Hotels, clinics, shops and families want a small wheeled humanoid robot that greets people, answers questions on a screen face and gestures as it talks. It works indoors among children, on hard floors and short carpet. It carries nothing. It should step aside for a passer-by without turning its body away from the person it serves, and one person must be able to lift it into a car.

The maker assembles in its own hall. It can call on foundries, moulders, press shops, machinists, sheet-metal shops, printing bureaus, board houses and component dealers.

| Subject | Target or limit |
|---|---|
| Volume | 1,500 a year |
| Height, width, depth | 1,000, 480, 450 mm at most |
| Mass | 22 kg at most |
| Running time | 4 h at 70 W average, on the maker's usual 14.8 V supply |
| Speed ahead | at least 0.7 m/s |
| Floors | square sills of 15 mm, ramps of 1:12 |
| Stopping | within 0.5 m of pressing a stop control, even if software hangs |
| Stairs | halts before a 150 mm drop |
| Head | turns 80° each way, nods through 30° |
| Arms | rise 160° forward from hanging |
| Forced by hand | head and arms give way below 50 N at their outer edge |
| Leaning hand | 50 N down anywhere on the head, no damage |
| Screen (given) | 10.1 inch touch display, 229 × 149 × 5 mm |
| Dock (given) | two contacts 160 mm apart, 50 mm above the floor, 19 V, 4.75 A |
| Factory cost | €1,300 at most |

# The design

## What the floor and a child's hand ask for

I plan for 19 kg, or 186 N, on 100 mm wheels.

- **Ramp:** 186/12 = 15.5 N. In the worst heading one of three wheels supplies two thirds of it: 10.3 N × 0.05 m = 0.52 N m.
- **Square 15 mm sill:** a wheel with a third of the weight needs 62 N × √(50² − 35²) mm = 2.2 N m.
- **Leaning hand:** 50 N on the head's front corner, 0.20 m from the neck axis, gives 10 N m. The head's own weight brings this to about 12 N m.

## Stepping aside, and the other main choices

| Choice | Taken | Alternative | Why it loses |
|---|---|---|---|
| Base | three omni wheels, 120° apart | two driven wheels and castors | must turn its body before it can step aside |
| Wheel count | three | four omni wheels | needs springs to keep all four down, and another motor |
| Wheel support | 12 mm axle in two bearings | wheel on the motor's 6 mm shaft | 186 N × 25 mm / 21 mm³ = 220 MPa, and the gearbox takes the knocks |
| Arms | one-axis pods without hands | jointed arms | more drives for gestures that one axis can make |
| Joint drives | brushed gear motors and one shared gear stage | complete servo units | the cost aim |
| Structure | steel frame under thin shells | load-bearing shells | opening a shell would disturb the drives |

The wheels stand 157 mm from the centre. Their inner roller rows leave 74 mm from centre to tipping edge. With the mass centre an estimated 326 mm up, tipping starts at 9.81 × 74/326 = 2.2 m/s². The forward weight of head and chest lowers that to an estimated 1.8, and a 1:12 ramp to 1.8 − 0.8 = 1.0 when braking downhill, so the wheels must be ramped at 0.9 (step 4). From 0.8 m/s the robot would then need 0.40 m to stop before a stair, more than its 0.37 m of warning, so the speed must be held to 0.72 m/s. The 2 kg battery lies on the chassis. Three skids, 17 mm above the floor, catch a tilt at roughly 11°.

The wheel axle carries 186 N at most, 38 mm outside the middle of its outer bearing: 186 × 38 / 170 mm³ = 42 MPa.

## One gear stage, used four times

Pan, nod and both pods share a module 1 stage of 72 and 24 teeth at 48 mm centres. One gear mould thus serves 6,000 gears a year.

| Axis | Needed | Rated / peak | Drive |
|---|---|---|---|
| Wheel | 0.52 N m on a ramp, 2.2 on a sill | 0.8 / 2.4 N m | 25 W, 30:1 |
| Pan | 0.05 kg m² × 6 rad/s² = 0.3 N m to start the head | 0.8 / 2 N m | 4 W, 300:1 in all |
| Nod | 2.5 kg × 9.81 × 0.06 m = 1.5 N m | 1.5 / 3 N m | 5 W worm, 390:1 in all |
| Pod | 0.4 kg × 9.81 × 0.04 m = 0.16 N m | 0.5 / 1 N m | 4 W, 300:1 in all |

The masses and the inertia are estimates, and the head's centre must stay within 60 mm of the nod axis. A worm drives the nod because the stop control cuts the joints' supply, and the head must not drop then.

A child will force these joints. Each drive pinion therefore sits between two friction washers under a disc spring: 220 N × 2 × 0.3 × 7.5 mm = 1 N m, or 3 N m at the joint. The sensor has its own pinion on the gear, so it still reads the angle after a slip. Rubber buffers end the travel of all four joints.

## A neck that carries leads and traps no fingers

The hollow pan shaft runs in two 25 × 37 × 7 mm bearings, 17 mm apart between centres. The leaning hand loads each with 12 N m / 17 mm = 0.7 kN. Six leads pass its 18 mm bore and are clipped to the fork. Two end at the nod drive; the other four cross near the nod axis, where nodding only bends them.

The neck shield's front is a cylinder of 115.5 mm radius about the nod axis. Ribs in the chin end 2 mm from it, so the gap stays narrow through the nod.

## Processes at 1,500 a year

Moulds pay for the visible shells. Sheet parts come in small numbers and many shapes, so laser cutting and bending beats a die for each.

| Pieces | Material | Process | What it asks of the shape |
|---|---|---|---|
| Chest, back | PC-ABS | moulded | draft, walls of 2.5 to 3 mm, ribs |
| Other shells | ABS | moulded | openings formed by the core where possible |
| Band, slot windows, pod rims, ear rings | PC | moulded | must pass light, all but the ear rings also infrared |
| Gears | acetal | moulded | 3 mm web inside an 8 mm rim |
| Pinions | sintered steel | pressed, sintered | straight teeth along the press stroke |
| Chassis, brackets, side plates, neck plate, fork, cheeks | S355, 2 and 3 mm | laser, most bent, zinc | bend radius of one thickness, hence the cold-forming grade |
| Spine, strap, baffle, small washers and caps | DC01 | laser, some bent, zinc | flat or simple bends |
| Head frame | aluminium 5052-H32, 1.5 mm | laser, bend | one cage for face, ears and crown |
| Bearing housings, pan shaft, hubs, ties, spacers | aluminium 6061-T6 | turned | most seats cut in one chucking |
| Axles, tilt stubs, pod shafts, clutch sleeves | 11SMnPb30 | turned | small diameters under load |
| Charging studs | brass, nickel plated | turned | knurled to hold in the skirt |

Motors, wheels, bearings, battery, display, computer, cameras, speakers and sensors are bought. A board house makes the circuit boards in FR4.

## Power, leads and stopping

The 20 Ah pack holds 14.8 × 20 = 296 Wh. Power, wheel and joint boards sit on the spine, and the computer sits in the head. Six range sensors look down through the dark band for stairs. With step 4 they also halt the base at square sills, because a rear wheel blocked at speed can tip it. Within about 100 mm of travel, a 15 mm sill shortens their range by 15/sin 16° = 54 mm, the edge of an 8 mm carpet by 29 mm and the foot of a ramp by 23 mm; the limit is 40 mm. Rolling off that carpet dips the front by 8/235 = 1.9° and shortens the range by about 42 mm, but the sensors saw this edge 0.37 m earlier as a longer range, so the motor board leaves the dip out.

The limit is reached about 0.30 m before a front wheel touches the sill, and the stop takes 0.33 m, so the wheels can still meet it at √(2 × 0.9 × 0.03) = 0.23 m/s. That lifts the mass centre by 0.23²/(2 × 9.81) = 3 mm at most, and tipping takes about 5 mm. The dock would shorten the range too, so the sill halt is off while the robot backs on to it, at 0.2 m/s at most.

The stop button opens the joints' supply and ramps the wheels down. After 0.9 s, a timer without software lays brake resistors across the wheel motors.

## Building it, and getting back in

Battery, sensors and deck go on the chassis, then the frame with neck and pod drives. Wheel units, band and skirt follow from below. Next come collar, chest, side panels and pods, then fork, nod drive and head. The back closes last with four screws. Its leads have loops that let it stand off while they are unplugged, which opens the way to the power and joint boards. The deck's neck still covers the lower part of the wheel board, so its lower plugs must be reached from above.

## Check against the brief

| Target | Verdict |
|---|---|
| Size | met: 848 mm high, about 875 with the face raised; 421 wide and 384 deep, about 425 and 405 with the head turned and raised |
| Mass | to be tested: 19 kg budgeted, about 20 estimated, to which steps 1 and 2, a larger pack and any ballast add; weigh the first build; the model has no handles, so grips for one person to lift it have to be worked out |
| 4 h at 70 W | met when new, without the brakes of step 2: 296/70 = 4.2 h, with little left for ageing or for their coils; below 280/296 = 95% of its capacity the pack misses the 4 h, so room must be found for a larger one |
| Speed | met: 0.72 m/s with step 4, while the drives' 950°/s allow 0.83/cos 30° = 0.96 m/s |
| Sills | missed for square edges: going ahead, the rear wheel crosses on rollers of 8.5 mm radius and cannot climb 15 mm, so with step 4 the base halts at them; tests must show that the range sensors tell a sill from a carpet's edge and from the foot of a ramp, and that touching a sill at 0.23 m/s does not tip the robot; bevelled sills to be tested, and those steeper than about 1:6 halt it too; see step 3 |
| Ramps | climbing met, 0.52 of 0.8 N m; braking downhill to be tested: the estimated tipping limit falls to about 1.8 − 0.8 = 1.0 m/s², only just above the 0.9 ramp; step 1 would widen the margin; drag on short carpet is still to be measured |
| Stopping | 0.72²/(2 × 0.9) = 0.29 m normally; missed if software hangs: 0.9 s × 0.72 + 0.3 = 0.95 m or more, as the resistors brake less at lower speed; see step 2 |
| Stairs | to be tested: estimated warning at 0.37 m, stop in 0.33 m |
| Head | range met: 90° each way, 37° of nod; nod torque to be tested, since a head centre 60 mm off the axis takes the drive's whole rated 1.5 N m |
| Arms | met: 180° forward |
| Forced by hand | to be tested: 21 N at a pod's tip and 36 N at the chin by calculation; at a buffer the joint no longer yields, and the buyer must say whether the ends of travel may be excepted |
| Leaning hand | to be tested: the pan bearings carry 0.7 kN of about 2.6 kN static rating and the pan shaft 12 N m / 1,120 mm³ = 11 MPa; nod bearings, nod stops and shells are not calculated, and must be before release |
| Screen | met: 219 × 139 mm window over the given display |
| Dock | met: two studs at 50 mm height, 160 mm apart |
| Cost | not costed, so €1,300 is not shown: parts, moulds and assembly must be priced before release; brushed motors, the shared gear stage and laser-cut sheet serve it |

The narrow base is the main hazard still open. A steady push from behind of 19 kg × 1.8 m/s² × 326/720 = 15 N at face height can lift a wheel, and the skids touch close to the estimated balance point. Step 1 raises that push to only 19 N, so ask the buyer which push it must withstand, and work out ballast in the base to suit. The wheels have no holding brake, so a robot switched off on a ramp creeps.

The model that follows lacks these changes; all four hold up its release:

1. Move the whole wheel drives and the skids 30 mm outward, for a base of 444 mm; the frame's foot screws must make way for the motor brackets, and the charging studs stay 160 mm apart. New places for the frame's front feet, the deck's curve, the range sensors' aim and the leads have to be worked out. The tipping limit becomes 1.8 + 9.81 × 15/326 = 2.25 m/s², or 1.4 down a ramp, and the skids touch at 9°, before the balance point at 13°; pushes and stops down a ramp must be tested to show what still topples it.
2. Replace the brake resistors with a spring-applied brake on each wheel drive, which holds when switched off; the stop button must cut the wheel motors' supply and drop the brakes at once, without software. Set to 1.8 m/s², it stops the robot in 0.72²/(2 × (1.8 − 0.8)) = 0.26 m even down a ramp; tests must show that its delay and spread neither use up the 0.5 m nor tip the robot, and its fit behind the motors, mass, cost and coil current have to be worked out.
3. Ask the buyer whether square sills may get strips with a 1:12 slope.
4. Give the motor board the limits above: 0.9 m/s², 0.72 m/s ahead, the sill halt, and 0.2 m/s on to the dock. The model's notes still have 0.8 m/s, no sill halt, and 1.2 m/s², which is past the estimated tipping limit down a ramp.

design.py (build123d, millimetres) builds the pieces and their assembly, and ends with product, the parts list, where each made piece names the folder of its shop programs. Its other words: bodies: what moves as one, the first standing still; joins: how the copies of a body hold; joints: a tree, each at 0 in the pose drawn; couples: gears, screws, belts and cables; rolls: how it runs on the floor; cables: drawn only; order: each copy with the way it comes from, and how far; show: about six seconds of the product at work; along: threaded on before the wire is fixed; yearly: how many are made in a year; spec: the ratings, loads, sizes and flows of such a product; drives: what moves each axis; tolerances: datums, sizes and fits that matter, by piece. Part 1 of 4:

FILE: design.py
"""Nano: a service robot on three omni wheels, with a head that pans and nods and two swinging pods. Its dock is a product of its own."""
import functools
import math
from bisect import bisect
from itertools import accumulate

from build123d import *


PAN, NOD, SWING = 9, 14, (-10, 33)
PAN_RANGE, NOD_RANGE, SWING_RANGE = (-90, 90), (-22, 15), (-90, 180)
OVERRUN, TILT_OVERRUN = 2, 1.5  # from the end of a range to its buffer

# ---------------------------------------------------------------- mouldings
WALL, THIN, SEAM = 3, 2.5, 0.5  # walls
DRAFT = math.tan(math.radians(1))
BOSS, PILOT = 7, 2.8  # for 3.5 tapping screws
SMALL_BOSS, SMALL_PILOT = 6, 2.3  # for 2.9 tapping screws
RIB, RIB_H = 1.2, 9  # thickness at the free edge, and height
TONGUE, TONGUE_L, LIP = (1.6, 2.9), 3, 1.4  # lap of two shells: the tongue's faces under the outside, its length, and the lip over it
FOIL = 0.2  # touch foils

# ---------------------------------------------------------------- base
BASE_R, FLOOR_Z, BUMPER_Z, BAND_Z, DECK_Z, DECK_R = 192, 23, 61, 72, 94, 184
WAIST_R, WAIST_Z, WAIST_TOP = 137, 154, 190
DECK_CURVE = [(DECK_R, DECK_Z), (179, 101.5), (168, 111), (154, 122), (143, 136), (138, 148), (WAIST_R, WAIST_Z)]
LAP = 2.5  # skirt and deck lap inside the band
CHASSIS_Z, CHASSIS_R, PLATE = 80, 174, 3
WHEEL_ANGLES, WHEEL_D, WHEEL_W = (90, 210, 330), 100, 36
MOTOR_FACE, WHEEL_FACE = 88, 51  # from the centre line; from the motor's face
DECK_SCREWS = [(167, a + da) for a in (30, 150, 270) for da in (-22, 22)]  # radius and angle
SKIRT_SCREWS = [(148, a + da) for a in (30, 150, 270) for da in (-10, 10)]
BAND_SENSORS = [(163, a) for a in (66, 114, 186, 234, 258, 282, 306, 354)]
FLOOR_SENSORS = [(163, 90 + s * (a - 90), 90 + s * (aim - 90)) for a, aim in ((58, 100), (2, -15), (-62, -80)) for s in (1, -1)]  # radius, angle and aim: through the band, on to the wheels' tracks
FLOOR_DIP, FLOOR_BODY, FLOOR_PEG, FLOOR_PEG_X = 16, (-10, 6), (3.3, 2.5), -7  # back and front from the screw; the peg sets the aim
LOW_SENSORS, LOW_SENSOR_Z, LOW_WINDOW = [(168, 237), (168, 303)], 33, (177, 24, 41)  # the window's inner radius, width and top
SKID, SKID_R, SKID_Z, SKID_ANGLES = (18, 40), 165, 17, (30, 150, 270)
CONTACT_ANGLES, CONTACT_Z, CONTACT_D, STUD_SHANK, DRAIN = (65, 115), 50, 8, 11, 8
BATTERY, BATTERY_Y, STRAP_W, STRAP_TAB = (166, 80, 72), -14, 50, (30, 20)
FOAM, FOAM_FREE, PAD, PAD_X = (20, 70), 1.45, 4, (46, 13)  # free to fitted thickness; pads under and over the battery
STRIP_ANGLES, STRIP_ARC = (30, 150, 270), 86  # light strips between the wheels
STRAP_SCREWS = [(x, BATTERY_Y + s * 55) for s in (-1, 1) for x in (-15, 15)]
BRACKET_SCREWS = [(x, -z) for z in (13, 27) for x in (-26, 26)]  # across, and inward from the motor's face
CABLE_PORT, PORT_HOLE, CHASSIS_WINDOWS = (62, 84), 40, [(110, 36, 0, -112), (24, 52, -134, 12), (24, 52, 134, 12)]  # width, height and centre

# ---------------------------------------------------------------- torso; pairs are (middle, side)
SIDE_X, BELLY_Z = 160, 335
CHEST, SHOULDER, FULL_TOP, FULL_LOW = (170, 120), (587, 544), (4.4, 3), (3.9, 4.8)
SIDE_EDGE, SIDE_BORDER = 4, 8
PANEL_CROWN = [(0.6, 159), (6, 162), (17, 163.8), (32, 164.5)]  # inside the border, and x
COLLAR_X, COLLAR_DROP, COLLAR_FULL = 141, (72, 24), 2.6  # the drop in front and behind
NECK_R, NECK_Z, LEDGE_R = 125, 564, 96
COLLAR_CURVE = [(0, 0), (0.06, 0.11), (0.2, 0.2), (0.43, 0.29), (0.7, 0.44), (0.9, 0.66), (0.98, 0.86), (1, 1)]  # shares of the way in and up
RING_R, RING_TOP, COLUMN_R = 131, 571, 45
COLLAR_SCREWS, COLLAR_BOSS = [(x, y) for x in (-80, 80) for y in (-70, 70)], 10
DISH_SCREWS, DISH_BOSS = [(107, a) for a in (70, 110, 250, 290)], 11
BOW, BOW_KNOT, BOW_Z, BOW_Y, BOW_LEAN, BOW_PEG = (31, 17, 4), 10, 552, -126.8, 10, 8
PRESENCE_Z, PRESENCE_D, RANGER_Z, RANGER_D = 414, 16, 364, 21
GRILLE_Z, GRILLE_D, GRILLE_PITCH, GRILLE_HOLE, GRILLE_DEPTH = 297, 90, 4.2, 1.8, 9
SLOT, SLOT_Z, REBATE = (134, 11), 207, 1.5
SENSOR_Y, SENSOR_SPAN, RECEIVER_Y, RECEIVER_SPAN, GYRO_Z = -155, 16, -135, 72, 440
BAFFLE_Y, WOOFER_BOX, WOOFER_SCREWS, WOOFER_PCD = -145, (100, 100, 70), [(x, z) for x in (-57, 57) for z in (-48, 48)], 84
PORT_Z, PORT_Y, PORT_BAY = 440, 162, (110, 34)  # switch panel on the back
PORTS, PORT_D = (-34, 0, 34), 16  # power switch, stop button and USB socket
VENTS = [(x, z) for x in (-40, 40) for z in range(250, 310, 8)]
TORSO_RIB_X, TORSO_RIB_Z, TORSO_RIB_END, TORSO_FOIL = 80, (232, 389, 470), 120, (30, 56, 102, 428)  # the foil's width, height and centre
PANEL_RIB_Y, PANEL_RIB_Z, PANEL_RIB_X, PANEL_FOOT = (-57, 17), (205, 272, 325, 394, 490), 147, (168, 186)  # the foot stands against the deck
PANEL_LIP_X, FRONT_LIP, PANEL_SLIDE = SIDE_X - 7.6, (220, 440), 6  # a panel slides forward, until its lip lies behind the chest

# ---------------------------------------------------------------- frame
FRAME_X, SHEET, LIGHT_SHEET, LEG_Y, WING_Y, WING_Z, WING_X = 110, 2, 1.5, 55, 110, (235, 465), 140
NECK_PLATE_Z, SHOULDER_Y, SHOULDER_Z = 520, -20, 446
FOOT_SCREWS = [(96, y) for y in (-45, 5, 42)]
TOP_SCREWS = [(96, y) for y in (-42, 42)]
SHELL_X, CHEST_SCREWS, BACK_SCREWS, CHEST_PIN, CHEST_PIN_Z = 128, (255, 365), (280, 450), 5, 440
FINGER_W, FINGER_Z = 20, (255, 340, 425)  # the wings reach out behind the side panel's rim
SPINE_Y, SPINE_Z, SPINE_SCREW_Y, SPINE_SCREWS = 50, (110, 475), 35, (130, 290, 460)
PANEL_SCREWS = [(SHOULDER_Y + y, SHOULDER_Z - 52) for y in (-37, 37)]
BOARD, BOARD_T, BOARD_INSET, STANDOFF = (120, 90), 1.6, 5, 10
BOARD_Z = {"wheels": 175, "power": 285, "joints": 395}
SIDE_WINDOWS = [(100, 120, -40, 300), (50, 107, -13, 162), (35, 205, 72, 348)]
WINDOW_R, SIDE_WAY, SIDE_WAYS, TOP_WAY, TOP_WAY_Z = 8, (28, 80), [(x, z) for x in (-82, 82) for z in BOARD_Z.values()], (90, 18), 456
USB_LINK = (80, TOP_WAY_Z)  # here the back's USB lead plugs into the head's
SPINE_WINDOWS = [(90, 56, 0, z) for z in BOARD_Z.values()] + [(*SIDE_WAY, *p) for p in SIDE_WAYS] + [(*TOP_WAY, 0, TOP_WAY_Z)]
POWER_PLUGS = {"battery": (50, 2), "charge": (48, -24), "dock": (24, -36), "wheels": (-44, -14), "joints": (-40, 36), "head": (-12, 36), "switch": (24, 37)}
WHEEL_PLUGS, AXIS_PLUGS, SUPPLY_PLUG = [(x, -36) for x in (-30, 2, 34)], [(x, -36) for x in (-36, -12, 12, 36)], (-52, -4)
MOTOR_PLUGS = {"link": (-42, 38), "left loom": (-16, 38), "right loom": (14, 38), "light": (38, 38)}
JOINT_PLUGS = {"link": (-42, 38), "computer": (-30, 38), "stop": (-52, 22), "left pod": (-16, 38), "chest": (1, 38), "right pod": (18, 38), "back": (35, 38)}
LIGHT_PLUG, POD_SENSOR_PLUGS, TOUCH_PLUG = (0, -28), [(s * 21, -20) for s in (-1, 1)], (-28, 5)
BOARD_HOLES = [(sx * (BOARD[0] / 2 - BOARD_INSET), sy * (BOARD[1] / 2 - BOARD_INSET)) for sx in (-1, 1) for sy in (-1, 1)]

# ---------------------------------------------------------------- the gear stage of pan, tilt and pods; z from the motor's face
MODULE, GEAR_TEETH, PINION_TEETH, BACKLASH = 1, 72, 24, 0.15
CENTRES, RATIO = MODULE * (GEAR_TEETH + PINION_TEETH) / 2, GEAR_TEETH // PINION_TEETH
GEAR_W, WEB, WEB_Z, GEAR_BORE, FLANGE_D, FLANGE_PCD = 8, 3, 17, 32, 49, 41
PINION_Z, PINION_HUB, PINION_W, MOTOR_SHAFT, MOTOR_FLAT = 9.5, (17, 5), 7, 6, 2.5
MOTOR_BOSS, MOTOR_PCD, POT_BUSH, WORM_HOLES = 12, 31, (9, 8), [(x, y) for x in (-9, 24) for y in (-9, 9)]
STOP_R, BUFFER, LUG_R, LUG_Z, LUG_HALF = 33, (13, 6.5), (30, 34.5), 4.5, 15  # the gear's lug meets a screw's head in a rubber sleeve
STOP_SIDE, TILT_STOP_SIDE = (overrun + LUG_HALF + math.degrees(math.asin(BUFFER[0] / 2 / STOP_R)) for overrun in (OVERRUN, TILT_OVERRUN))
GEAR_PEG, GEAR_PEG_ANGLE = (3, 2), 170  # lets the gear on its flange one way only
SLEEVE, SLEEVE_Z, SLEEVE_SCREW_Z, SLEEVE_FLAT = (20, 10), (7, 30.5), 10.5, 4.25  # slip clutch: flange and spigot
CLUTCH_NUT, CLUTCH_PITCH, PINION_BORE = (16, 5), 1, 10.08  # the nut sets the slip torque; the pinion passes over its thread
LINING, CLUTCH_WASHER = 0.5, 1.5  # a friction washer lies on each face of the pinion, the outer one under a keyed washer
DISC_SPRING, SPRING_ROOM = (20, 10.2, 0.5, 0.65), 0.8  # with its free cone height; it gives 220 N, and at a friction of 0.3 the joint slips at 3 N m
END_PLAY, PILOT_PLAY = 0.5, 0.03  # of a pack of bearings in its housing; of a pilot in its reamed seat
PAN_BEARING, PAN_SPACER, PAN_HOUSING, PAN_PCD, PAN_BORE, PAN_TOP = (25, 37, 7), 10, (52, 26), 44.5, 18, 35
PAN_DOWEL, WAVE_SPRING = (4, 8), (25.3, 28.8, 0.4, 2)  # the spring, as fitted, preloads the pan bearings
TILT_BEARING, TILT_HOUSING, TILT_PILOT, TILT_PCD, STUB_TOP = (8, 16, 5), (30, 8), 16, 23, 28
TILT_GRIP = 0.005  # bearing seat, at the middle of k6
POD_SHAFT, POD_BORE, POD_FLAT, POD_HOUSING, POD_PILOT, POD_PCD, BUSH = 16, 10.5, 7, (40, 30), 25, 32, (18, 10, 24, 1)  # the bore passes the lead's six-way GH plug
HUB_T, HUB_PILOT, HUB_SCREW_Z, DOG_SCREW = 12, 13.8, 27.5, (4, 16, 2.5, 2)  # the set screw's dog point stands in a hole of the shaft
WHEEL_BEARING, WHEEL_SPACER, WHEEL_HOUSING, AXLE_SHOULDER, AXLE_FLAT, CAP_T = (12, 24, 6), 17, (40, 42), 15, 5, 1.5
AXLE_HEAD, AXLE_SCREW_Z, AXLE_SCREWS, KEY_HOLE = (20, 6.5), 10.5, (0, 90), 5  # two set screws clamp the motor's shaft, the first on its flat; the key passes holes in the housing
WHEEL_PLAY, SHAFT_END = 0.2, 21  # the wheel bearings' end play is less than that of the motor's shaft
WHEEL_HUB, WHEEL_WASHER = (22, 30), (17, 6.4, 3)  # the wheel's metal hub, across flats and long; DIN 7349

# ---------------------------------------------------------------- pods; z outward from the inner face
POD_X, POD, POD_EGG, POD_DROP, POD_RIM, POD_EDGE, POD_TOP = 173, (132, 218), 0.38, 40, 15, 1.2, 37.5
POD_DOME = [(size, 1 - size ** 2.4) for size in (1 - 0.14 * k for k in range(8))]  # scale and share of the height
LIGHT_D, LIGHT_BORE, LIGHT_PCD, LIGHT_Z = 92, 40, 76, 8.5  # light board of pods and ears
POD_PAD = (90, 4)  # thickens the plate round the hub
POD_TIP, POD_SENSORS, POD_SENSOR_Z = (0, -122), [(s * 32, -75) for s in (-1, 1)], 9
POD_FOIL, EAR_FOIL, CROWN_FOIL = (36, 40, 0, -56), (26, 26, -18, 12), (40, 30, 0, -5)  # width, height and centre

# ---------------------------------------------------------------- head; from the tilt axis, face toward -y
TILT_Y, TILT_Z, HEAD_R, FACE_Y, FACE_EDGE = -30, 720, 128, -121, 6
# half width, top, top corner, bottom, bottom corner, and the two corner radii
SEAM_ROW = (128.5, HEAD_R, 92, HEAD_R, 92, 10, 10)
BROW_ROW = (127.5, 126.2, 90, 124.5, 92.5, 9, 17)
FACE_ROW = (126.5, 123, 88, 121, 93, 8, 24)
BROW_BLEND = (16, 4)  # the top rolls down into the face's edge: length and drop
WINDOW, BEVEL, GLASS_Y, DISPLAY = (219, 139, 12), (237, 161, 20), -113.5, (229, 149, 5)
DEPTH_BAY, DEPTH_Z, DEPTH_LENSES, DEPTH_DOTS, DEPTH_SPAN = (95, 20), 95, (-38, 13, 38), [(-26, 100), (-26, 90)], 55
EYE_X, EYE_Z, LENS_D = 85.5, 92, 15
CHIN_Z, CHIN_EYE, CHIN_MICROPHONES = -100, (3.5, 5), [(-40, -105.5), (0, -112), (40, -105.5)]  # the light sensor's hole and its countersink
PINHOLE, PINHOLE_PITCH = 1, 1.6  # five in a cross over each microphone
CROWN_D, CROWN_Y, MIC_R = 136, -5, 60
MIC_DUCT, MIC_GASKET, CAPSULE = (8, 5), (9, 4.8, 1), (6, 2.7)  # outside, bore and fitted height; outside and height
LEDGE_X, LEDGE, LEDGE_SLOPE = 45, (5, 5), 8  # ribs of both shells under the crown's rim: their reach and depth
EAR_R, EAR_EDGE, EAR_TOP = 80, 130.5, 143
EAR_BOARD_Z = 3.5
NECK_SLOT, SHIELD, SHIELD_GAP, SHIELD_W = (-28, 65), (-50, 82), 4.5, 57  # degrees back from straight down; the head is free 5 degrees past each end of its range
SHIELD_FRONT_R = 115.5  # ahead of the column the shield is a cylinder about the tilt axis, so that its gap to the chin's ribs stays narrow at every nod
FACET_NOD, FACET_GAP = 21, 1  # at this nod the flat on the shield's front lies so far behind the display
COMB_X, COMB_GAP = range(-45, 46, 10), 2  # ribs in the chin keep fingers out of the gap to the shield
FORK_X, FORK_W, SHIELD_SCREWS = 27.5, 50, [(x, y) for x in (-9, 9) for y in (-31, 31)]
FORK_TIES, TIE_D, TIE_PILOT = [(-38, 640), (TILT_Y, TILT_Z + 26)], 10, 6  # their pilots bring both tilt bearings in line
CLIP, CLIP_Z, CLIP_SCREW_Y, DISPLAY_PAD_X = (15, 1.2, 10), 650, -15, 100  # harness clip: bore, wall, width
FACE_PLATE_Y, EAR_X, TAB_Y, TOP_Z = -94, 120, 52, 104
FACE_SCREWS = [(s * x, z) for x, z in ((68, 87), (85, -90)) for s in (-1, 1)]
REAR_SCREWS = [(x, z) for x in (-104, 104) for z in (-42, 42)]
CRADLE_SCREWS = [(x, z) for x in (-77, 77) for z in (-34, 34)]
CROWN_SCREWS = [(-24, -28), (24, -28), (0, 24)]
COMPUTER, COMPUTER_Z, COMPUTER_STANDOFF = (80, 140), 18, 6  # behind the head frame, away from the display
COMPUTER_SCREWS = [(x, COMPUTER_Z + z) for x in (-35, 35) for z in (-65, 65)]
SINK, SINK_Z, FAN, FAN_SCREWS = (44, 10), 42, (40, 10), [(-16, -16), (16, 16)]
LEAD_WINDOW = (26, 24, 57, 64)  # the face's leads pass the head frame and are plugged in from behind
HEAD_VENTS = [(44, 0, z) for z in range(30, 73, 7)] + [(28, x, z) for x in (-76, 76) for z in range(-56, -13, 7)]  # length and centre of outlets and inlets
TWEETERS, TWEETER_Y, TWEETER_D = [(-45, 62), (45, 62)], 88, 28  # above the shield's sweep

# ---------------------------------------------------------------- screws, by what they hold
SCREWS = {f"{name} screw": size for size, names in {
    "ISO4762 M3x6": ("Terminal", "Board", "Motor", "Woofer", "Shield", "Head frame", "Computer"),
    "ISO4762 M3x8": ("Housing", "Gear"),
    "ISO4762 M3x12": ("Band sensor", "Tilt housing", "Pod plate", "Clip"),
    "ISO4762 M3x16": ("Fan",),
    "ISO4762 M3x50": ("Wheel housing",),
    "ISO4762 M4x8": ("Bracket", "Strap", "Skirt", "Foot", "Spine", "Top", "Panel", "Back", "Tie", "Cheek", "Rear"),
    "ISO4762 M4x12": ("Fork",),
    "ISO4762 M6x12": ("Wheel", "Stop"),
    "ISO4026 M3x6": ("Pinion set",),
    "ISO4026 M4x6": ("Sleeve set", "Axle set"),
    "TAPPING 2.9x9.5": ("Sensor board", "Pod cover", "Crown", "Camera"),
    "TAPPING 2.9x13": ("Sensor", "Woofer box", "Ear"),
    "TAPPING 3.5x13": ("Deck", "Dish", "Collar", "Chest", "Face"),
}.items() for name in names}
LOCKS = {f"{name} screw": lock for lock, names in {
    "thread lock": ("Motor", "Housing", "Gear", "Wheel housing", "Wheel", "Bracket", "Strap", "Foot", "Spine", "Top", "Fork", "Tie", "Tilt housing", "Cheek", "Head frame", "Pinion set", "Sleeve set", "Axle set", "Hub set"),
    "nylon patch": ("Pod plate", "Shield", "Skirt", "Panel", "Back", "Rear"),  # beside ABS, which liquid lock cracks
}.items() for name in names} | {"Clutch nut": "thread lock"}

CHASSIS_TOP = CHASSIS_Z + PLATE
STRAP_H = BATTERY[2] + 2 * PAD
FORK_Z = NECK_PLATE_Z + PAN_TOP
CRADLE_X = FORK_X + STUB_TOP
X, Y, Z = Vector(1, 0, 0), Vector(0, 1, 0), Vector(0, 0, 1)


# ================================================================ sketches and features
def polar(r, angle):
    return r * math.cos(math.radians(angle)), r * math.sin(math.radians(angle))


def circle_of(pcd, count, first=0):
    return [polar(pcd / 2, first + k * 360 / count) for k in range(count)]


def at(point, way=Z, across=None):
    return Plane(point, x_dir=across, z_dir=way).location


def upright(y):
    """Sketch plane with x and z as its axes; it extrudes toward -y."""
    return Plane.XZ.offset(-y)


def sketch(points, plane=Plane.XY):
    """A closed outline; a third number rounds that corner, a list among the points is a spline."""
    edges, corners = [], []
    ends = [(p[0], p[-1]) if isinstance(p, list) else (p[:2], p[:2]) for p in points]
    for p, (_, here), (there, _) in zip(points, ends, ends[1:] + ends[:1]):
        if isinstance(p, list):
            edges.append(Edge.make_spline([Vector(*q) for q in p]))
        elif len(p) > 2:
            corners.append(p)
        if math.dist(here, there) > 1e-6:
            edges.append(Edge.make_line(here, there))
    face = Face(Wire(edges))
    for x, y, r in corners:
        face = face.fillet_2d(r, [face.vertices().sort_by_distance((x, y, 0))[0]])
    return plane * (face if face.normal_at().Z > 0 else -face)


def profile(points):
    """Half section (r, z) of a round piece."""
    return sketch(points, Plane.XZ)


def oblong(w, h, r=0, centre=(0, 0), plane=Plane.XY):
    r = min(r, min(w, h) / 2 - 0.05)
    return sketch([(centre[0] + sx * w / 2, centre[1] + sy * h / 2, *([r] if r else [])) for sx, sy in ((-1, -1), (1, -1), (1, 1), (-1, 1))], plane)


def prism(face, way):
    return Solid.extrude(face, way)


def rod(d, start, way, length, end_d=None):
    plane = Plane(start, z_dir=way)
    return Solid.make_cylinder(d / 2, length, plane) if end_d is None else Solid.make_cone(d / 2, end_d / 2, length, plane)


def block(low, high):
    return Solid.make_box(*(b - a for a, b in zip(low, high)), Plane(low))


def cut(*tools):
    add(list(tools), mode=Mode.SUBTRACT)


def drill(d, spots, plane=Plane.XY, depth=None):
    """Holes at the spots of a plane: from it along its normal, or through a sheet that lies on it."""
    cut(*[rod(d, plane.from_local_coords((*p, 0 if depth else -4)), plane.z_dir, depth or 8) for p in spots])


def post(d, tip, way, length):
    """A moulded boss that widens from its tip toward the wall."""
    return rod(d, tip, way, length, d + length * DRAFT * 1.2)


def cored(d, tip, way, depth):
    """A moulded pilot hole, with half a degree of draft."""
    return rod(d, tip, way, depth, d - depth * DRAFT * 1.05)


def bosses(skin, tips, way, d=BOSS, pilot=PILOT):
    """Screw bosses from their tips to the middle of the wall; each hole stops just short of the wall."""
    reach = [min((hit - Vector(t)).dot(way) for hit, _ in skin.find_intersection_points(Axis(t, way)) if (hit - Vector(t)).dot(way) > 0) for t in tips]
    return [post(d, t, way, n + 8).cut(cored(pilot, t, way, n - 2.5)) & skin for t, n in zip(tips, reach)]


def rib(edge, way, high):
    """A moulded rib through the points of its free edge; it thickens toward the wall."""
    edge, root = [Vector(p) for p in edge], RIB / 2 + high * DRAFT * 0.6
    across = way.cross(edge[-1] - edge[0]).normalized()
    return Solid.make_loft([Wire.make_polygon([p - across * RIB / 2, p + across * RIB / 2, p + across * root + way * high, p - across * root + way * high]) for p in edge], True)


def tongue(outline):
    """The front shell's half of a lap; outline gives the seam at a depth under the outside."""
    return prism(upright(-SEAM / 2) * Face(outline(TONGUE[0]).outer_wire(), [outline(TONGUE[1]).outer_wire()]), Y * TONGUE_L)


def rebate(outline):
    """The room for that tongue in the rear shell."""
    return prism(upright(-1) * outline(LIP), Y * (1 + TONGUE_L + SEAM / 2))


def well(seat, way, length, wall, d=9.5, hole=4.5):
    """A sunk screw seat: the sleeve that reaches in to the seat, and the pocket and hole in it."""
    seat, grow = Vector(seat), 2 * length * DRAFT
    return rod(d + 2 * wall, seat, way, length, d + 2 * wall + grow), rod(d, seat + way * THIN, way, length, d + grow).fuse(rod(hole, seat - way, way, THIN + 2))


def flange(start, along, width, out, up, height, t):
    """A bend of inside radius t and its leg. start: where the bend begins, on the sheet's inner face; height: from that face."""
    k, plane = math.sqrt(0.5), Plane(start, x_dir=out, z_dir=out.cross(up))
    edges = [Edge.make_three_point_arc((0, 0), (t * k, t - t * k), (t, t)), Edge.make_three_point_arc((2 * t, t), (2 * t * k, t - 2 * t * k), (0, -t))]
    edges += [Edge.make_line(a, b) for a, b in (((t, t), (t, height)), ((t, height), (2 * t, height)), ((2 * t, height), (2 * t, t)), ((0, -t), (0, 0)))]
    return prism(plane * Face(Wire(edges)), along * width)


def toothed(teeth, first):
    """Outline of an involute spur gear with a tooth at the angle first."""
    pitch = MODULE * teeth / 2
    base, tip, root = pitch * math.cos(math.radians(20)), pitch + MODULE, pitch - 1.25 * MODULE
    involute = lambda r: math.tan(math.acos(base / r)) - math.acos(base / r)
    half = lambda r: math.degrees((math.pi * MODULE / 2 - BACKLASH) / (2 * pitch) + involute(pitch) - involute(max(r, base)))
    edges, step = [], 360 / teeth
    for a in (first + k * step for k in range(teeth)):
        rise, fall = ([polar(r, a + s * half(r)) for r in (root, pitch, tip)] for s in (-1, 1))
        edges += [Edge.make_three_point_arc(*rise), Edge.make_line(rise[2], fall[2]), Edge.make_three_point_arc(*fall[::-1]), Edge.make_line(fall[0], polar(root, a + step - half(root)))]
    return Face(Wire(edges))


def dee(d, flat, start, length):
    """A shaft along z with a flat toward +x."""
    return rod(d, (0, 0, start), Z, length).cut(block((flat, -d, start - 1), (d, d, start + length + 1)))


def spaced(fine, count):
    run = [0, *accumulate((b - a).length for a, b in zip(fine, fine[1:]))]
    spots = [(bisect(run, s := run[-1] * k / count) - 1, s) for k in range(1, count)]
    return [fine[0], *(fine[i] + (fine[i + 1] - fine[i]) * ((s - run[i]) / (run[i + 1] - run[i])) for i, s in spots), fine[-1]], run[-1] / count


# ================================================================ base mouldings
SKIRT_OUT = [(BASE_R - 7.5, FLOOR_Z, 11), (BASE_R - 1.6, BUMPER_Z - 1), (BASE_R - 0.4, BUMPER_Z), (BASE_R, BAND_Z)]


def skirt_radius(z):
    (r0, z0, _), (r1, z1) = SKIRT_OUT[:2]
    return r0 + (r1 - r0) * (z - z0) / (z1 - z0)


def skirt_outer(inset=0):
    return profile([(0, FLOOR_Z + inset), (BASE_R - 7.5 - inset * 0.85, FLOOR_Z + inset, 11 - inset), (BASE_R - 1.6 - inset, BUMPER_Z - 1), (BASE_R - 1.3 - inset, BAND_Z + 10), (0, BAND_Z + 10)])


def contact_place(angle):
    """Square to the skirt's wall, z outward."""
    lean = (skirt_radius(CONTACT_Z + 1) - skirt_radius(CONTACT_Z))
    return Rot(0, 0, angle) * at((skirt_radius(CONTACT_Z), 0, CONTACT_Z), (1, 0, -lean), Y)


def skirt_wells(wall=2):
    return [well((*polar(*p), CHASSIS_Z), -Z, CHASSIS_Z - FLOOR_Z - 1, wall) for p in SKIRT_SCREWS]


def low_windows():
    """Notches through floor and wall, in front of the low sensors; they narrow upward, where the mould's halves meet."""
    r, wide, top = LOW_WINDOW
    section = lambda z, grow: oblong(24 + 2 * grow, wide + 2 * grow, 3, (r + 12, 0), Plane.XY.offset(z)).outer_wire()
    return [Rot(0, 0, a) * Solid.make_loft([section(FLOOR_Z - 1, 1.2), section(top, 0)]) for _, a in LOW_SENSORS]


def skids(wall=0):
    section = lambda z: oblong(*(v - 2 * wall - (FLOOR_Z - z) / 2 for v in SKID), 7 - wall - (FLOOR_Z - z) / 4, (SKID_R, 0), Plane.XY.offset(z)).outer_wire()
    return [Rot(0, 0, a) * Solid.make_loft([section(SKID_Z + wall), section(FLOOR_Z + 1 + wall)]) for a in SKID_ANGLES]


def make_skirt(drilled=True):
    wells = skirt_wells()
    with BuildPart() as skirt:
        revolve(profile([(0, FLOOR_Z), *SKIRT_OUT, (BASE_R - 2.6, BAND_Z), (BASE_R - 2.8, BAND_Z + LAP), (0, BAND_Z + LAP)]), Axis.Z)
        revolve(skirt_outer(WALL), Axis.Z, mode=Mode.SUBTRACT)
        add([sleeve for sleeve, _ in wells] + skids())
        cut(*[pocket for _, pocket in wells], *skids(WALL))
        add([post(SMALL_BOSS, (*polar(*p), LOW_SENSOR_Z), -Z, LOW_SENSOR_Z - FLOOR_Z - 1) for p in LOW_SENSORS])
        cut(*[cored(SMALL_PILOT, (*polar(*p), LOW_SENSOR_Z), -Z, LOW_SENSOR_Z - FLOOR_Z - 1.8) for p in LOW_SENSORS])
        for a in WHEEL_ANGLES:  # wheel wells
            cut(prism(Rot(0, 0, a) * oblong(WHEEL_W + 7, WHEEL_D - 6, 12, (MOTOR_FACE + WHEEL_FACE + WHEEL_W / 2, 0), Plane.XY.offset(FLOOR_Z - 1)), Z * 14))
        cut(*low_windows())
        cut(block((-6, BASE_R - 2.6, BAND_Z - SEAM), (6, BASE_R + 1, BAND_Z)))  # room for the band's gate
        if drilled:  # drain and charging studs
            drill(DRAIN, [(0, 0)], Plane.XY.offset(FLOOR_Z))
            cut(*[contact_place(a) * rod(CONTACT_D, (0, 0, -6), Z, 8) for a in CONTACT_ANGLES])
    return skirt.part


def make_band():
    with BuildPart() as band:
        revolve(profile([(BASE_R - 0.3, BAND_Z), (DECK_R + 0.3, DECK_Z), (DECK_R - 1.6, DECK_Z), (DECK_R - 1.7, DECK_Z - LAP - 0.5), (BASE_R - 4.2, BAND_Z + LAP + 0.5), (BASE_R - 2.5, BAND_Z + LAP + 0.4), (BASE_R - 2.3, BAND_Z)]), Axis.Z)
    return band.part


def deck_inner(wall):
    """The deck's curve moved in square to itself."""
    near = [(DECK_CURVE[max(k - 1, 0)], DECK_CURVE[min(k + 1, len(DECK_CURVE) - 1)]) for k in range(len(DECK_CURVE))]
    moved = [(r - wall * (b[1] - a[1]) / math.dist(a, b), z + wall * (b[0] - a[0]) / math.dist(a, b)) for (r, z), (a, b) in zip(DECK_CURVE, near)]
    return [(DECK_R - wall * 1.15, DECK_Z), *moved[1:-1], (WAIST_R - wall, WAIST_Z)]


def deck_core(wall, floor=DECK_Z - 1):
    return Solid.revolve(profile([(0, floor), (DECK_R - wall * 1.15, floor), deck_inner(wall), (WAIST_R - wall - 0.7, WAIST_TOP + 1), (0, WAIST_TOP + 1)]), 360, Axis.Z)


def make_deck():
    feet = bosses(deck_core(WALL / 2, CHASSIS_Z), [(*polar(*p), CHASSIS_TOP) for p in DECK_SCREWS], Z)
    with BuildPart() as deck:
        revolve(profile([DECK_CURVE, (WAIST_R - 0.7, WAIST_TOP), (WAIST_R - WALL - 0.7, WAIST_TOP), deck_inner(WALL)[::-1],
                         (DECK_R - 3.3, DECK_Z - LAP), (DECK_R - 2.1, DECK_Z - LAP), (DECK_R - 1.9, DECK_Z)]), Axis.Z)
        add(feet)
    return deck.part


# ================================================================ torso mouldings
def torso_row(x, wall=0):
    """Depth, height above and below the belly, and how full the section is there."""
    mix = lambda pair, q: pair[0] + (pair[1] - pair[0]) * q
    q = lambda u: (u / SIDE_X) ** 2
    depth, top = (lambda u: mix(CHEST, q(u))), (lambda u: mix(SHOULDER, (q(u) + q(u) ** 3) / 2))
    less = lambda f: f(x) - wall * math.hypot(1, f(x + 0.5) - f(x - 0.5))
    return less(depth), less(top) - BELLY_Z, BELLY_Z - WAIST_Z - wall, mix(FULL_TOP, q(x)), mix(FULL_LOW, q(x))


def torso_edge(x, row, side, start=0):
    """Front (side -1) or back half of a section, from shoulder to hip; it leans in from the parting for draft."""
    depth, up, down, n_up, n_down = row
    fine = []
    for t in (k * math.pi / 400 for k in range(401)):
        n, high = (n_up, up) if t < math.pi / 2 else (n_down, -down)
        y = (depth - start) * abs(round(math.sin(t), 9)) ** (2 / n)
        fine.append(Vector(x, side * (start + y), BELLY_Z + (high - math.copysign(y * DRAFT, high)) * abs(math.cos(t)) ** (2 / n)))
    points, step = spaced(fine, 22)
    return Edge.make_spline(points, [Vector(0, way * side, -DRAFT).normalized() * step for way in (1, -1)], parameters=list(range(23)), scale=False)


@functools.cache
def torso_half(side, wall=0):
    """The solid front or back of the torso; with a wall, the room inside, which runs past the parting."""
    start = -wall if wall else SEAM / 2
    edges = [torso_edge(x, torso_row(x, wall), side, start) for x in range(-168, 169, 24)]
    body = Solid.make_loft([Wire([e, Edge.make_line(e @ 1, e @ 0)]) for e in edges])
    half = SIDE_X - wall
    body = (body & prism(sketch([(s * (half - y * DRAFT), side * y) for s, y in ((-1, -9), (1, -9), (1, 200), (-1, 200))]), Z * 700)).solid()
    creases = [e for e in body.edges() if e.bounding_box().size.X < 6 < e.bounding_box().size.Y]
    return body if wall else body.fillet(SIDE_EDGE, creases)


def torso_depth(x, z, wall):
    """From the parting to a point of the front or back."""
    depth, up, down, n_up, n_down = torso_row(x, wall)
    high, n = (up, n_up) if z > BELLY_Z else (down, n_down)
    return (depth + wall) * (1 - (abs(z - BELLY_Z) / (high - depth * DRAFT)) ** n) ** (1 / n) - wall


def torso_seam(wall):
    """Where chest and back meet."""
    half, low = SIDE_X - wall, WAIST_Z + wall
    face = sketch([[(half * k / 8, BELLY_Z + torso_row(half * k / 8, wall)[1]) for k in range(8, -9, -1)], (-half, low), (half, low)])
    return face.fillet_2d(SIDE_EDGE - wall, face.vertices()) if wall < THIN else face


def torso_ribs(side):
    """A grid inside the chest (side -1) or the back"""
    low, *_, top = TORSO_RIB_Z
    rows = [(RIB_H, [(TORSO_RIB_END * k / 5, z) for k in range(-5, 6)]) for z in TORSO_RIB_Z]
    rows += [(RIB_H - 1, [(s * TORSO_RIB_X, low - 6 + (top - low + 12) * k / 12) for k in range(13)]) for s in (-1, 1)]
    return [rib([(x, side * (torso_depth(x, z, WALL) - high), z) for x, z in row], Y * side, high + high / 8) for high, row in rows]


def side_outline(inset, x):
    """The torso's side seen along x, inset from its crease."""
    depth, up, down, *full = torso_row(SIDE_X - 1)
    return Wire([torso_edge(x, (depth - inset, up - inset, down - inset, *full), side) for side in (-1, 1)])


def collar_height(x, side):
    return BELLY_Z + torso_row(COLLAR_X)[1] - COLLAR_DROP[side > 0] * max(1 - abs(x / COLLAR_X) ** COLLAR_FULL, 0) ** (1 / COLLAR_FULL)


def collar_foot(angle):
    """Radius and height at which the collar meets the torso."""
    c, s = polar(1, angle)
    low, high = 0, min(200, COLLAR_X / max(abs(c), 1e-6))
    for _ in range(40):
        r = (low + high) / 2
        z, (depth, up, _, n, _) = collar_height(r * c, s), torso_row(r * c)
        low, high = (r, high) if abs(r * s / depth) ** n + ((z - BELLY_Z) / (up - abs(r * s) * DRAFT)) ** n < 1 else (low, r)
    return r, z


def collar_notch(side):
    wide, top, drop = COLLAR_X + SEAM + 0.2, collar_height(COLLAR_X, side), COLLAR_DROP[side > 0] + SEAM + 0.2
    power = lambda v: math.copysign(abs(round(v, 9)) ** (2 / COLLAR_FULL), v)
    curve, _ = spaced([Vector(wide * power(math.cos(t)), top - drop * power(math.sin(t))) for t in (k * math.pi / 200 for k in range(201))], 30)
    return prism(sketch([[(p.X, p.Y) for p in curve], (-wide, 620), (wide, 620)], upright(200)), -Y * 400)


def torso_openings():
    """What the core forms: the waist and the two side windows."""
    return [rod(2 * (WAIST_R + SEAM), (0, 0, 60), Z, 150)] + [prism(Face(side_outline(SIDE_BORDER, s * 150)), X * s * 90) for s in (-1, 1)]


def grille_spots():
    n = int(GRILLE_D / GRILLE_PITCH / 2) + 1
    spots = [((i + 0.5) * GRILLE_PITCH, (k + 0.5) * GRILLE_PITCH) for i in range(-n, n) for k in range(-n, n)]
    return [(x, GRILLE_Z + z) for x, z in spots if abs(x) ** 2.3 + abs(z) ** 2.3 < (GRILLE_D / 2) ** 2.3]


def slot_prism(inset, side=-1):
    return prism(oblong(SLOT[0] - 2 * inset, SLOT[1] - 2 * inset, 9, (0, SLOT_Z), upright(side * 130)), Y * side * 50)


def slot_cuts(side):
    """The slot of a docking receiver, and its window's rebate."""
    return slot_prism(0, side).cut(torso_half(side, REBATE)), slot_prism(2, side)


def make_chest(drilled=True):
    skin = torso_half(-1, 2.2)
    feet = bosses(skin, [(s * SHELL_X, -WING_Y, z) for s in (-1, 1) for z in (*CHEST_SCREWS, CHEST_PIN_Z)], -Y)
    pins = [rod(CHEST_PIN - 0.2, (s * SHELL_X, -WING_Y, CHEST_PIN_Z), Y, 4, CHEST_PIN - 0.6) - cored(PILOT + 0.05, (s * SHELL_X, 4 - WING_Y, CHEST_PIN_Z), -Y, 4) for s in (-1, 1)]
    seats = [(x, BAFFLE_Y, GRILLE_Z + z) for x, z in WOOFER_SCREWS] + [(s * SENSOR_SPAN, SENSOR_Y, z) for s in (-1, 1) for z in (PRESENCE_Z, RANGER_Z, GYRO_Z)]
    feet += bosses(skin, seats + [(s * RECEIVER_SPAN, RECEIVER_Y, SLOT_Z) for s in (-1, 1)], -Y, SMALL_BOSS, SMALL_PILOT)
    with BuildPart() as chest:
        add(torso_half(-1))
        cut(torso_half(-1, WALL))
        add(tongue(torso_seam))
        cut(collar_notch(-1), *torso_openings())
        add(feet + pins + torso_ribs(-1))
        cut(*slot_cuts(-1))
        drill(PRESENCE_D + 0.4, [(0, PRESENCE_Z)], upright(SENSOR_Y), 20)
        drill(RANGER_D - 4, [(0, RANGER_Z)], upright(SENSOR_Y), 20)
        drill(RANGER_D + 0.3, [(0, RANGER_Z)], upright(-CHEST[0] + REBATE), 5)
        if drilled:
            drill(GRILLE_HOLE, grille_spots(), upright(GRILLE_DEPTH - CHEST[0]), GRILLE_DEPTH + 1)
    return chest.part


def port_bay(grow):
    return Solid.make_loft([oblong(PORT_BAY[0] + 2 * (grow + g), PORT_BAY[1] + 2 * (grow + g), 8 + grow + g, (0, PORT_Z), upright(PORT_Y - grow + y)).outer_wire() for g, y in ((0, 0), (5, 15))], True)


def back_wells(wall=2):
    return [well((s * SHELL_X, WING_Y, z), Y, 40, wall) for s in (-1, 1) for z in BACK_SCREWS]


def make_back():
    skin = torso_half(1, 1.5)
    feet = bosses(skin, [(s * x, -y, z) for s in (-1, 1) for x, y, z in ((SENSOR_SPAN, SENSOR_Y, RANGER_Z), (RECEIVER_SPAN, RECEIVER_Y, SLOT_Z))], Y, SMALL_BOSS, SMALL_PILOT)
    with BuildPart() as back:
        add(torso_half(1))
        cut(torso_half(1, WALL))
        cut(collar_notch(1), *torso_openings())
        cut(rebate(torso_seam))
        add(feet + torso_ribs(1) + [sleeve & skin for sleeve, _ in back_wells()] + [port_bay(THIN) & skin])
        cut(port_bay(0), *[pocket for _, pocket in back_wells()])
        cut(*slot_cuts(1))
        cut(*[rod(PORT_D + 0.2, (x, PORT_Y - 5, PORT_Z), Y, 6) for x in PORTS], rod(PRESENCE_D + 0.4, (0, -SENSOR_Y, RANGER_Z), Y, 20))
        cut(*[prism(oblong(50, 3, 2, p, upright(150)), Y * 25) for p in VENTS])
    return back.part


def make_slot_window():
    with BuildPart() as window:
        add(slot_prism(SEAM) & torso_half(-1))
        cut(torso_half(-1, REBATE - 0.1))
    return window.part


def panel_body(wall, ribbed=False):
    """The solid panel; with a wall, the room inside; ribbed: what its ribs may fill."""
    rows = [(SIDE_BORDER + inset + wall * (1 if k == 0 else 0.6), x - wall * (0.6 if k == 0 else 1)) for k, (inset, x) in enumerate(PANEL_CROWN)]
    foot = [(32, PANEL_RIB_X), (rows[0][0], PANEL_LIP_X + 1)] if ribbed else [(rows[0][0] - 0.2, SIDE_X - 7 - wall)]
    return Solid.make_loft([side_outline(*row) for row in foot + rows], True)


def panel_ribs():
    room, x = panel_body(THIN / 2, ribbed=True), PANEL_RIB_X - 1
    edges = [[(x, y, 100), (x, y, 600)] for y in PANEL_RIB_Y] + [[(x, -130, z), (x, 130, z)] for z in PANEL_RIB_Z]
    foot = rib([(WAIST_R, 0, z) for z in PANEL_FOOT], X, 30) & room.fuse(block((0, -5, 0), (PANEL_LIP_X + 2, 5, 600)))
    return [rib(edge, X, 20) & room for edge in edges] + [foot]


def panel_lip():
    """Lies behind the whole border of the back, and behind the upright stretch of the chest's"""
    wide, narrow = (prism(Face(side_outline(SIDE_BORDER + inset, PANEL_LIP_X)), X * 2) for inset in (-3, 0.2))
    return [narrow, wide - [block((0, -200, z0), (200, SEAM, z1)) for z0, z1 in ((0, FRONT_LIP[0]), (FRONT_LIP[1], 600))]]


def panel_wells(wall=2):
    return [well((FRAME_X + SHEET, y, z), X, PANEL_CROWN[-1][1] - FRAME_X - SHEET - 1, wall) for y, z in PANEL_SCREWS]


@functools.cache
def make_left_side_panel():
    with BuildPart() as panel:
        add(panel_body(0))
        add(panel_lip())
        cut(panel_body(THIN))
        add([sleeve for sleeve, _ in panel_wells()] + panel_ribs())
        cut(*[pocket for _, pocket in panel_wells()], rod(FLANGE_D + 3, (SIDE_X - 5, SHOULDER_Y, SHOULDER_Z), X, 15))
    return panel.part


def mirrored(piece):
    with BuildPart() as twin:
        mirror(piece, Plane.YZ)
    return twin.part


def make_right_side_panel():
    return mirrored(make_left_side_panel())


def collar_section(angle, core=False):
    """The collar's wall in the upright plane at that angle; or what lies inside and under the middle of that wall."""
    r0, z0 = collar_foot(angle)
    sideways = math.cos(math.radians(angle)) ** 4
    curve = lambda d: [(r0 + (NECK_R - r0) * a - d, z0 + (NECK_Z - z0) * b - d * (1 if b else sideways)) for a, b in COLLAR_CURVE]
    plane = Plane((0, 0, 0), x_dir=(*polar(1, angle), 0), z_dir=(*polar(1, angle - 90), 0))
    line = lambda *ps: [Edge.make_line(a, b) for a, b in zip(ps, ps[1:])]
    spline = lambda ps: Edge.make_spline([Vector(*p) for p in ps], parameters=list(range(len(ps))))
    if core:
        mid = curve(THIN / 2)[1:]
        edges = [spline(mid), *line(mid[-1], (60, mid[-1][1]), (60, 440), (260, 440), (260, z0 + 0.3), (r0 - 0.9, z0 + 0.3), mid[0])]
    else:
        out, inner = curve(0), curve(THIN)
        edges = [spline(out), *line(out[-1], (LEDGE_R, NECK_Z), (LEDGE_R, NECK_Z - THIN), inner[-1]), spline(inner[::-1]), *line(inner[0], out[0])]
    return plane * Wire(edges)


def collar_loft(core=False):
    sections = [collar_section(90 + k * 10, core) for k in range(36)]
    return Solid.make_loft(sections + sections[:1])


def collar_wells(wall=2):
    """The hollow legs that stand on the neck plate, and the seats of the dish's screws."""
    floor = NECK_PLATE_Z + PLATE + COLLAR_BOSS
    deep = [well((x, y, floor), Z, NECK_Z - floor - 1, wall, hole=PILOT - 0.3) for x, y in COLLAR_SCREWS]
    return deep + [well((*polar(*p), NECK_Z - DISH_BOSS - THIN), Z, DISH_BOSS + 1.5, wall) for p in DISH_SCREWS]


BOW_PLACE = at((0, BOW_Y, BOW_Z), (0, *polar(1, 180 - BOW_LEAN)), X)


def make_collar(drilled=True):
    with BuildPart() as collar:
        add(collar_loft())
        add([sleeve for sleeve, _ in collar_wells()])
        add([post(BOSS, (*p, NECK_PLATE_Z + PLATE), Z, COLLAR_BOSS) for p in COLLAR_SCREWS])
        cut(*[pocket for _, pocket in collar_wells()])
        cut(*[cored(PILOT, (*p, NECK_PLATE_Z + PLATE), Z, COLLAR_BOSS + THIN) for p in COLLAR_SCREWS])
        if drilled:
            cut(*[BOW_PLACE * rod(3, (s * BOW_PEG, 0, -8), Z, 9) for s in (-1, 1)])
    return collar.part


def bow_outline(inset, z):
    w, h = BOW[0] / 2 - inset, BOW[1] / 2 + 2 - inset
    corner, knot = 3.5 - inset / 2, BOW_KNOT / 2 - 0.6 - inset
    return sketch([(w, h, corner), (0, knot, 3), (-w, h, corner), (-w, -h, corner), (0, -knot, 3), (w, -h, corner)], Plane.XY.offset(z))


def make_bow_tie():
    with BuildPart() as bow:
        loft([bow_outline(0, 0), bow_outline(0.2, BOW[2] - 1.2), bow_outline(1.3, BOW[2])], ruled=True)
        add([rod(2.8, (s * BOW_PEG, 0, 0), -Z, 5) for s in (-1, 1)])
    return bow.part


def make_neck_ring():
    with BuildPart() as ring:
        revolve(profile([(NECK_R - 8, NECK_Z), (RING_R, NECK_Z), (RING_R - 0.3, RING_TOP, 3.5), (NECK_R - 0.5, RING_TOP, 2), (NECK_R - 0.8, NECK_Z + 1.5), (NECK_R - 8, NECK_Z + 1.5)]), Axis.Z)
        revolve(profile([(NECK_R + 1.5, NECK_Z), (RING_R - 2.2, NECK_Z), (RING_R - 2.5, RING_TOP - 3), (NECK_R + 1.8, RING_TOP - 3)]), Axis.Z, mode=Mode.SUBTRACT)
    return ring.part

DISH_LOW = [(COLUMN_R + 1.5, NECK_Z), (NECK_R - 11, NECK_Z), (NECK_R - 8.5, NECK_Z + 1.5), (NECK_R - 1.2, NECK_Z + 1.5)]


def make_neck_dish():
    with BuildPart() as dish:
        revolve(profile(DISH_LOW + [(r, z + THIN) for r, z in DISH_LOW[::-1]]), Axis.Z)
        add([post(BOSS, (*polar(*p), NECK_Z - DISH_BOSS), Z, DISH_BOSS + 1) for p in DISH_SCREWS])
        cut(*[cored(PILOT, (*polar(*p), NECK_Z - DISH_BOSS), Z, DISH_BOSS + 0.5) for p in DISH_SCREWS])
    return dish.part


def make_woofer_box():  # open toward +z
    w, h, deep = WOOFER_BOX
    cup = lambda inset, z0, z1: [oblong(w - 2 * (inset - z * DRAFT), h - 2 * (inset - z * DRAFT), 12 - inset, plane=Plane.XY.offset(z)) for z in (z0, z1)]
    with BuildPart() as box:
        loft(cup(0, -deep, 0))
        extrude(oblong(w + 28, h + 10, 7), -THIN)
        loft(cup(THIN, THIN - deep, 1), mode=Mode.SUBTRACT)
        drill(3.4, WOOFER_SCREWS)
        drill(4, [(0, 30)], Plane.XY.offset(-deep))
    return box.part


# ================================================================ pod mouldings
def egg(z, inset=0, size=1):
    a, b = POD[0] / 2 - inset, POD[1] / 2 - inset
    turns = [k * math.pi / 12 for k in range(24)]
    points = [Vector(size * a * math.sin(t) * (1 + POD_EGG * math.cos(t)), size * (b * math.cos(t) - POD_DROP), z) for t in turns]
    return Wire([Edge.make_spline(points, periodic=True, parameters=list(range(25)))])


def egg_wall(z0, z1, outer, inner):
    """A wall along the pod's outline between two pairs of insets."""
    return Solid.make_loft([egg(z0, outer[0]), egg(z1, outer[1])]).cut(Solid.make_loft([egg(z0 - 0.01, inner[0]), egg(z1 + 0.01, inner[1])]))


@functools.cache
def pod_dome(wall=0):
    low, high = POD_RIM + POD_EDGE - wall * 0.6, POD_TOP - wall
    return Solid.make_loft([egg(low + (high - low) * share, 0.3 + 0.9 * wall, size) for size, share in POD_DOME])


LIGHT_HOLES, POD_PLATE_HOLES = circle_of(LIGHT_PCD, 3, 90), circle_of(FLANGE_PCD, 4, -22.5)


def rim_gate_room():
    return block((-4, POD[1] / 2 - POD_DROP - 2.4, THIN - SEAM), (4, POD[1], THIN))


def make_pod_plate():
    seats = LIGHT_HOLES + [POD_TIP]
    with BuildPart() as plate:
        add(Solid.make_loft([egg(0, 2), egg(THIN, 0.3)]))
        add(egg_wall(1, THIN + 2.5, (2.6, 2.8), (4.3, 4.1)))
        add(rod(POD_PAD[0], (0, 0, 1), Z, POD_PAD[1] - 1, POD_PAD[0] - 3))
        add([rod(11.4, (*p, 1), Z, LIGHT_Z - 1, 11) for p in seats] + [post(SMALL_BOSS, (*p, POD_SENSOR_Z), -Z, POD_SENSOR_Z - 1.5) for p in POD_SENSORS])
        cut(*[rod(7.4, (*p, 0), Z, LIGHT_Z - 2, 7.1) for p in seats])
        cut(rim_gate_room())
        drill(3.3, seats, depth=LIGHT_Z)
        cut(*[cored(SMALL_PILOT, (*p, POD_SENSOR_Z), -Z, POD_SENSOR_Z - 1.2) for p in POD_SENSORS])
        drill(3.4, POD_PLATE_HOLES, depth=POD_PAD[1])
        drill(POD_SHAFT + 0.3, [(0, 0)], depth=POD_PAD[1])
    return plate.part


def make_pod_rim():
    with BuildPart() as rim:
        add(egg_wall(THIN, POD_RIM, (0, 0.25), (2.2, 2.45)))
    return rim.part


def make_pod_cover():
    skin = pod_dome(THIN / 2)
    tips = [(*p, LIGHT_Z + BOARD_T) for p in LIGHT_HOLES] + [(*POD_TIP, LIGHT_Z)]
    tops = [max(hit.Z for hit, _ in skin.find_intersection_points(Axis(tip, Z))) for tip in tips]
    with BuildPart() as cover:
        add(pod_dome())
        extrude(Face(egg(POD_RIM, 0.3)), POD_EDGE, dir=Z)
        cut(pod_dome(THIN))
        add([post(SMALL_BOSS, tip, Z, top - tip[2]).cut(cored(SMALL_PILOT, tip, Z, top - tip[2] - 2)) for tip, top in zip(tips, tops)])
    return cover.part


# ================================================================ head mouldings
def head_outline(row, wall=0):
    """Section across the head: arched above and below, with flat sides."""
    w, top, top_corner, low, low_corner, r_top, r_low = (v - wall for v in row)
    face = Face(Wire([Edge.make_three_point_arc((w, top_corner), (0, top), (-w, top_corner)), Edge.make_line((-w, top_corner), (-w, -low_corner)),
                      Edge.make_three_point_arc((-w, -low_corner), (0, -low), (w, -low_corner)), Edge.make_line((w, -low_corner), (w, top_corner))]))
    for r, z in ((r_top, top_corner), (r_low, -low_corner)):
        face = face.fillet_2d(r, [v for v in face.vertices() if abs(v.Y - z) < 1e-4 and abs(abs(v.X) - w) < 1e-4])
    return face


def head_seam(wall):
    return head_outline(SEAM_ROW, wall)


def head_row(y, wall):
    """The section at y, on a curve from the seam over the brow to the face."""
    t, (length, drop) = max((y + SEAM / 2) / (FACE_Y + SEAM / 2), 0), BROW_BLEND
    row = [a * (1 - t) * (1 - 2 * t) + 4 * b * t * (1 - t) + c * t * (2 * t - 1) for a, b, c in zip(SEAM_ROW, BROW_ROW, FACE_ROW)]
    roll = drop * max(1 - (y - FACE_Y - wall / 4) / length, 0) ** 2.5
    return row[0], row[1] - roll, row[2] - roll, *row[3:]


@functools.cache
def head_front(wall=0):
    start, end = wall if wall else -SEAM / 2, FACE_Y + wall
    stations = [start + (end - start) * k / 20 for k in range(21)]
    body = Solid.make_loft([upright(y) * head_outline(head_row(y, wall), wall).outer_wire() for y in stations])
    return body.fillet(FACE_EDGE - wall, body.faces().sort_by(Axis.Y)[0].edges())


@functools.cache
def barrel(wall=0):
    """The head's round back, as a whole barrel about the tilt axis; its sides are coned for draft."""
    w, top, corner, _, _, r, _ = (v - wall for v in SEAM_ROW)
    face = Face(Wire([Edge.make_three_point_arc((w - 0.3, corner), (0, top), (0.3 - w, corner)), Edge.make_line((0.3 - w, corner), (-w - 3, 0)), Edge.make_line((-w - 3, 0), (w + 3, 0)), Edge.make_line((w + 3, 0), (w - 0.3, corner))]))
    face = face.fillet_2d(max(r, 1), [v for v in face.vertices() if v.Y > 1])
    return Solid.revolve(Rot(170, 0, 0) * face, 360, Axis.X)


def sector(half, angles, reach=200):
    """A wedge about the tilt axis, between two angles counted back from straight down; it narrows from the parting for draft."""
    rays = [polar(reach, a - 90) for a in (angles[0], sum(angles) / 2, angles[1])]
    far = half - reach * DRAFT * 3.1
    plan = sketch([(half, 0), (far, reach), (-far, reach), (-half, 0), (-far, -reach), (far, -reach)], Plane.XY.offset(-reach))
    return prism(sketch([(0, 0), *rays], Plane.YZ.offset(-half - 1)), X * 2 * (half + 1)) & prism(plan, Z * 2 * reach)


def head_openings():
    """What the cores form: ears, crown and the neck's slot."""
    return [rod(2 * EAR_R, (s * 121, 0, 0), X * s, 70) for s in (-1, 1)] + [rod(CROWN_D + 2 * SEAM, (0, CROWN_Y, 90), Z, 100), sector(COLUMN_R + 7, NECK_SLOT, 260).cut(rod(180, (-60, 0, 0), X, 120))]


def crown_ledges(side, skin):
    """Two ribs of the face (side -1) or the rear shell, notched for the crown's rim to land on"""
    rim, (reach, deep) = CROWN_Y + side * math.sqrt(CROWN_D ** 2 / 4 - LEDGE_X ** 2), LEDGE
    seat = max(hit.Z for hit, _ in crown_body(THIN).find_intersection_points(Axis((LEDGE_X, rim, 0), Z))) - 0.3
    notch = rod(CROWN_D + 2 * SEAM, (0, CROWN_Y, 90), Z, 60) & Pos(0, rim, seat) * Rot(side * LEDGE_SLOPE, 0, 0) * block((-99, -99, 0), (99, 99, 50))
    under = Pos(0, rim, seat - deep) * Rot(-side, 0, 0) * block((-99, -99, -50), (99, 99, 0))
    return [(rib([(s * LEDGE_X, rim - side * reach, z) for z in (100, HEAD_R)], Y * side, 70) & skin) - notch - under for s in (-1, 1)]


def chin_comb(skin):
    """Ribs along the floor of the face shell; they end at the neck's slot, just clear of the shield"""
    ribs = []
    y, z = polar(SHIELD_FRONT_R + COMB_GAP, NECK_SLOT[0] - 90)
    for x in COMB_X:
        section = lambda v, grow: oblong(RIB - 0.2 + 2 * grow, 30 + 2 * grow, 0, (x, z - 15), upright(v)).outer_wire()
        ribs.append(Solid.make_loft([section(y, 0), section(FACE_Y, (y - FACE_Y) * DRAFT * 0.55)], True) & skin)
    return ribs


def frame_loft(outer, inner, y0, y1):
    return Solid.make_loft([oblong(*size, plane=upright(y)).outer_wire() for size, y in ((outer, y0), (inner, y1))], True)


def pinholes(ports):
    return [(u + du, v + dv) for u, v in ports for du, dv in [(0, 0)] + circle_of(2 * PINHOLE_PITCH, 4)]


BROW_LENSES = [(x, DEPTH_Z, FACE_Y + 2) for x in DEPTH_LENSES] + [(s * EYE_X, EYE_Z, FACE_Y + 1.5) for s in (-1, 1)]  # x, z, y of the front
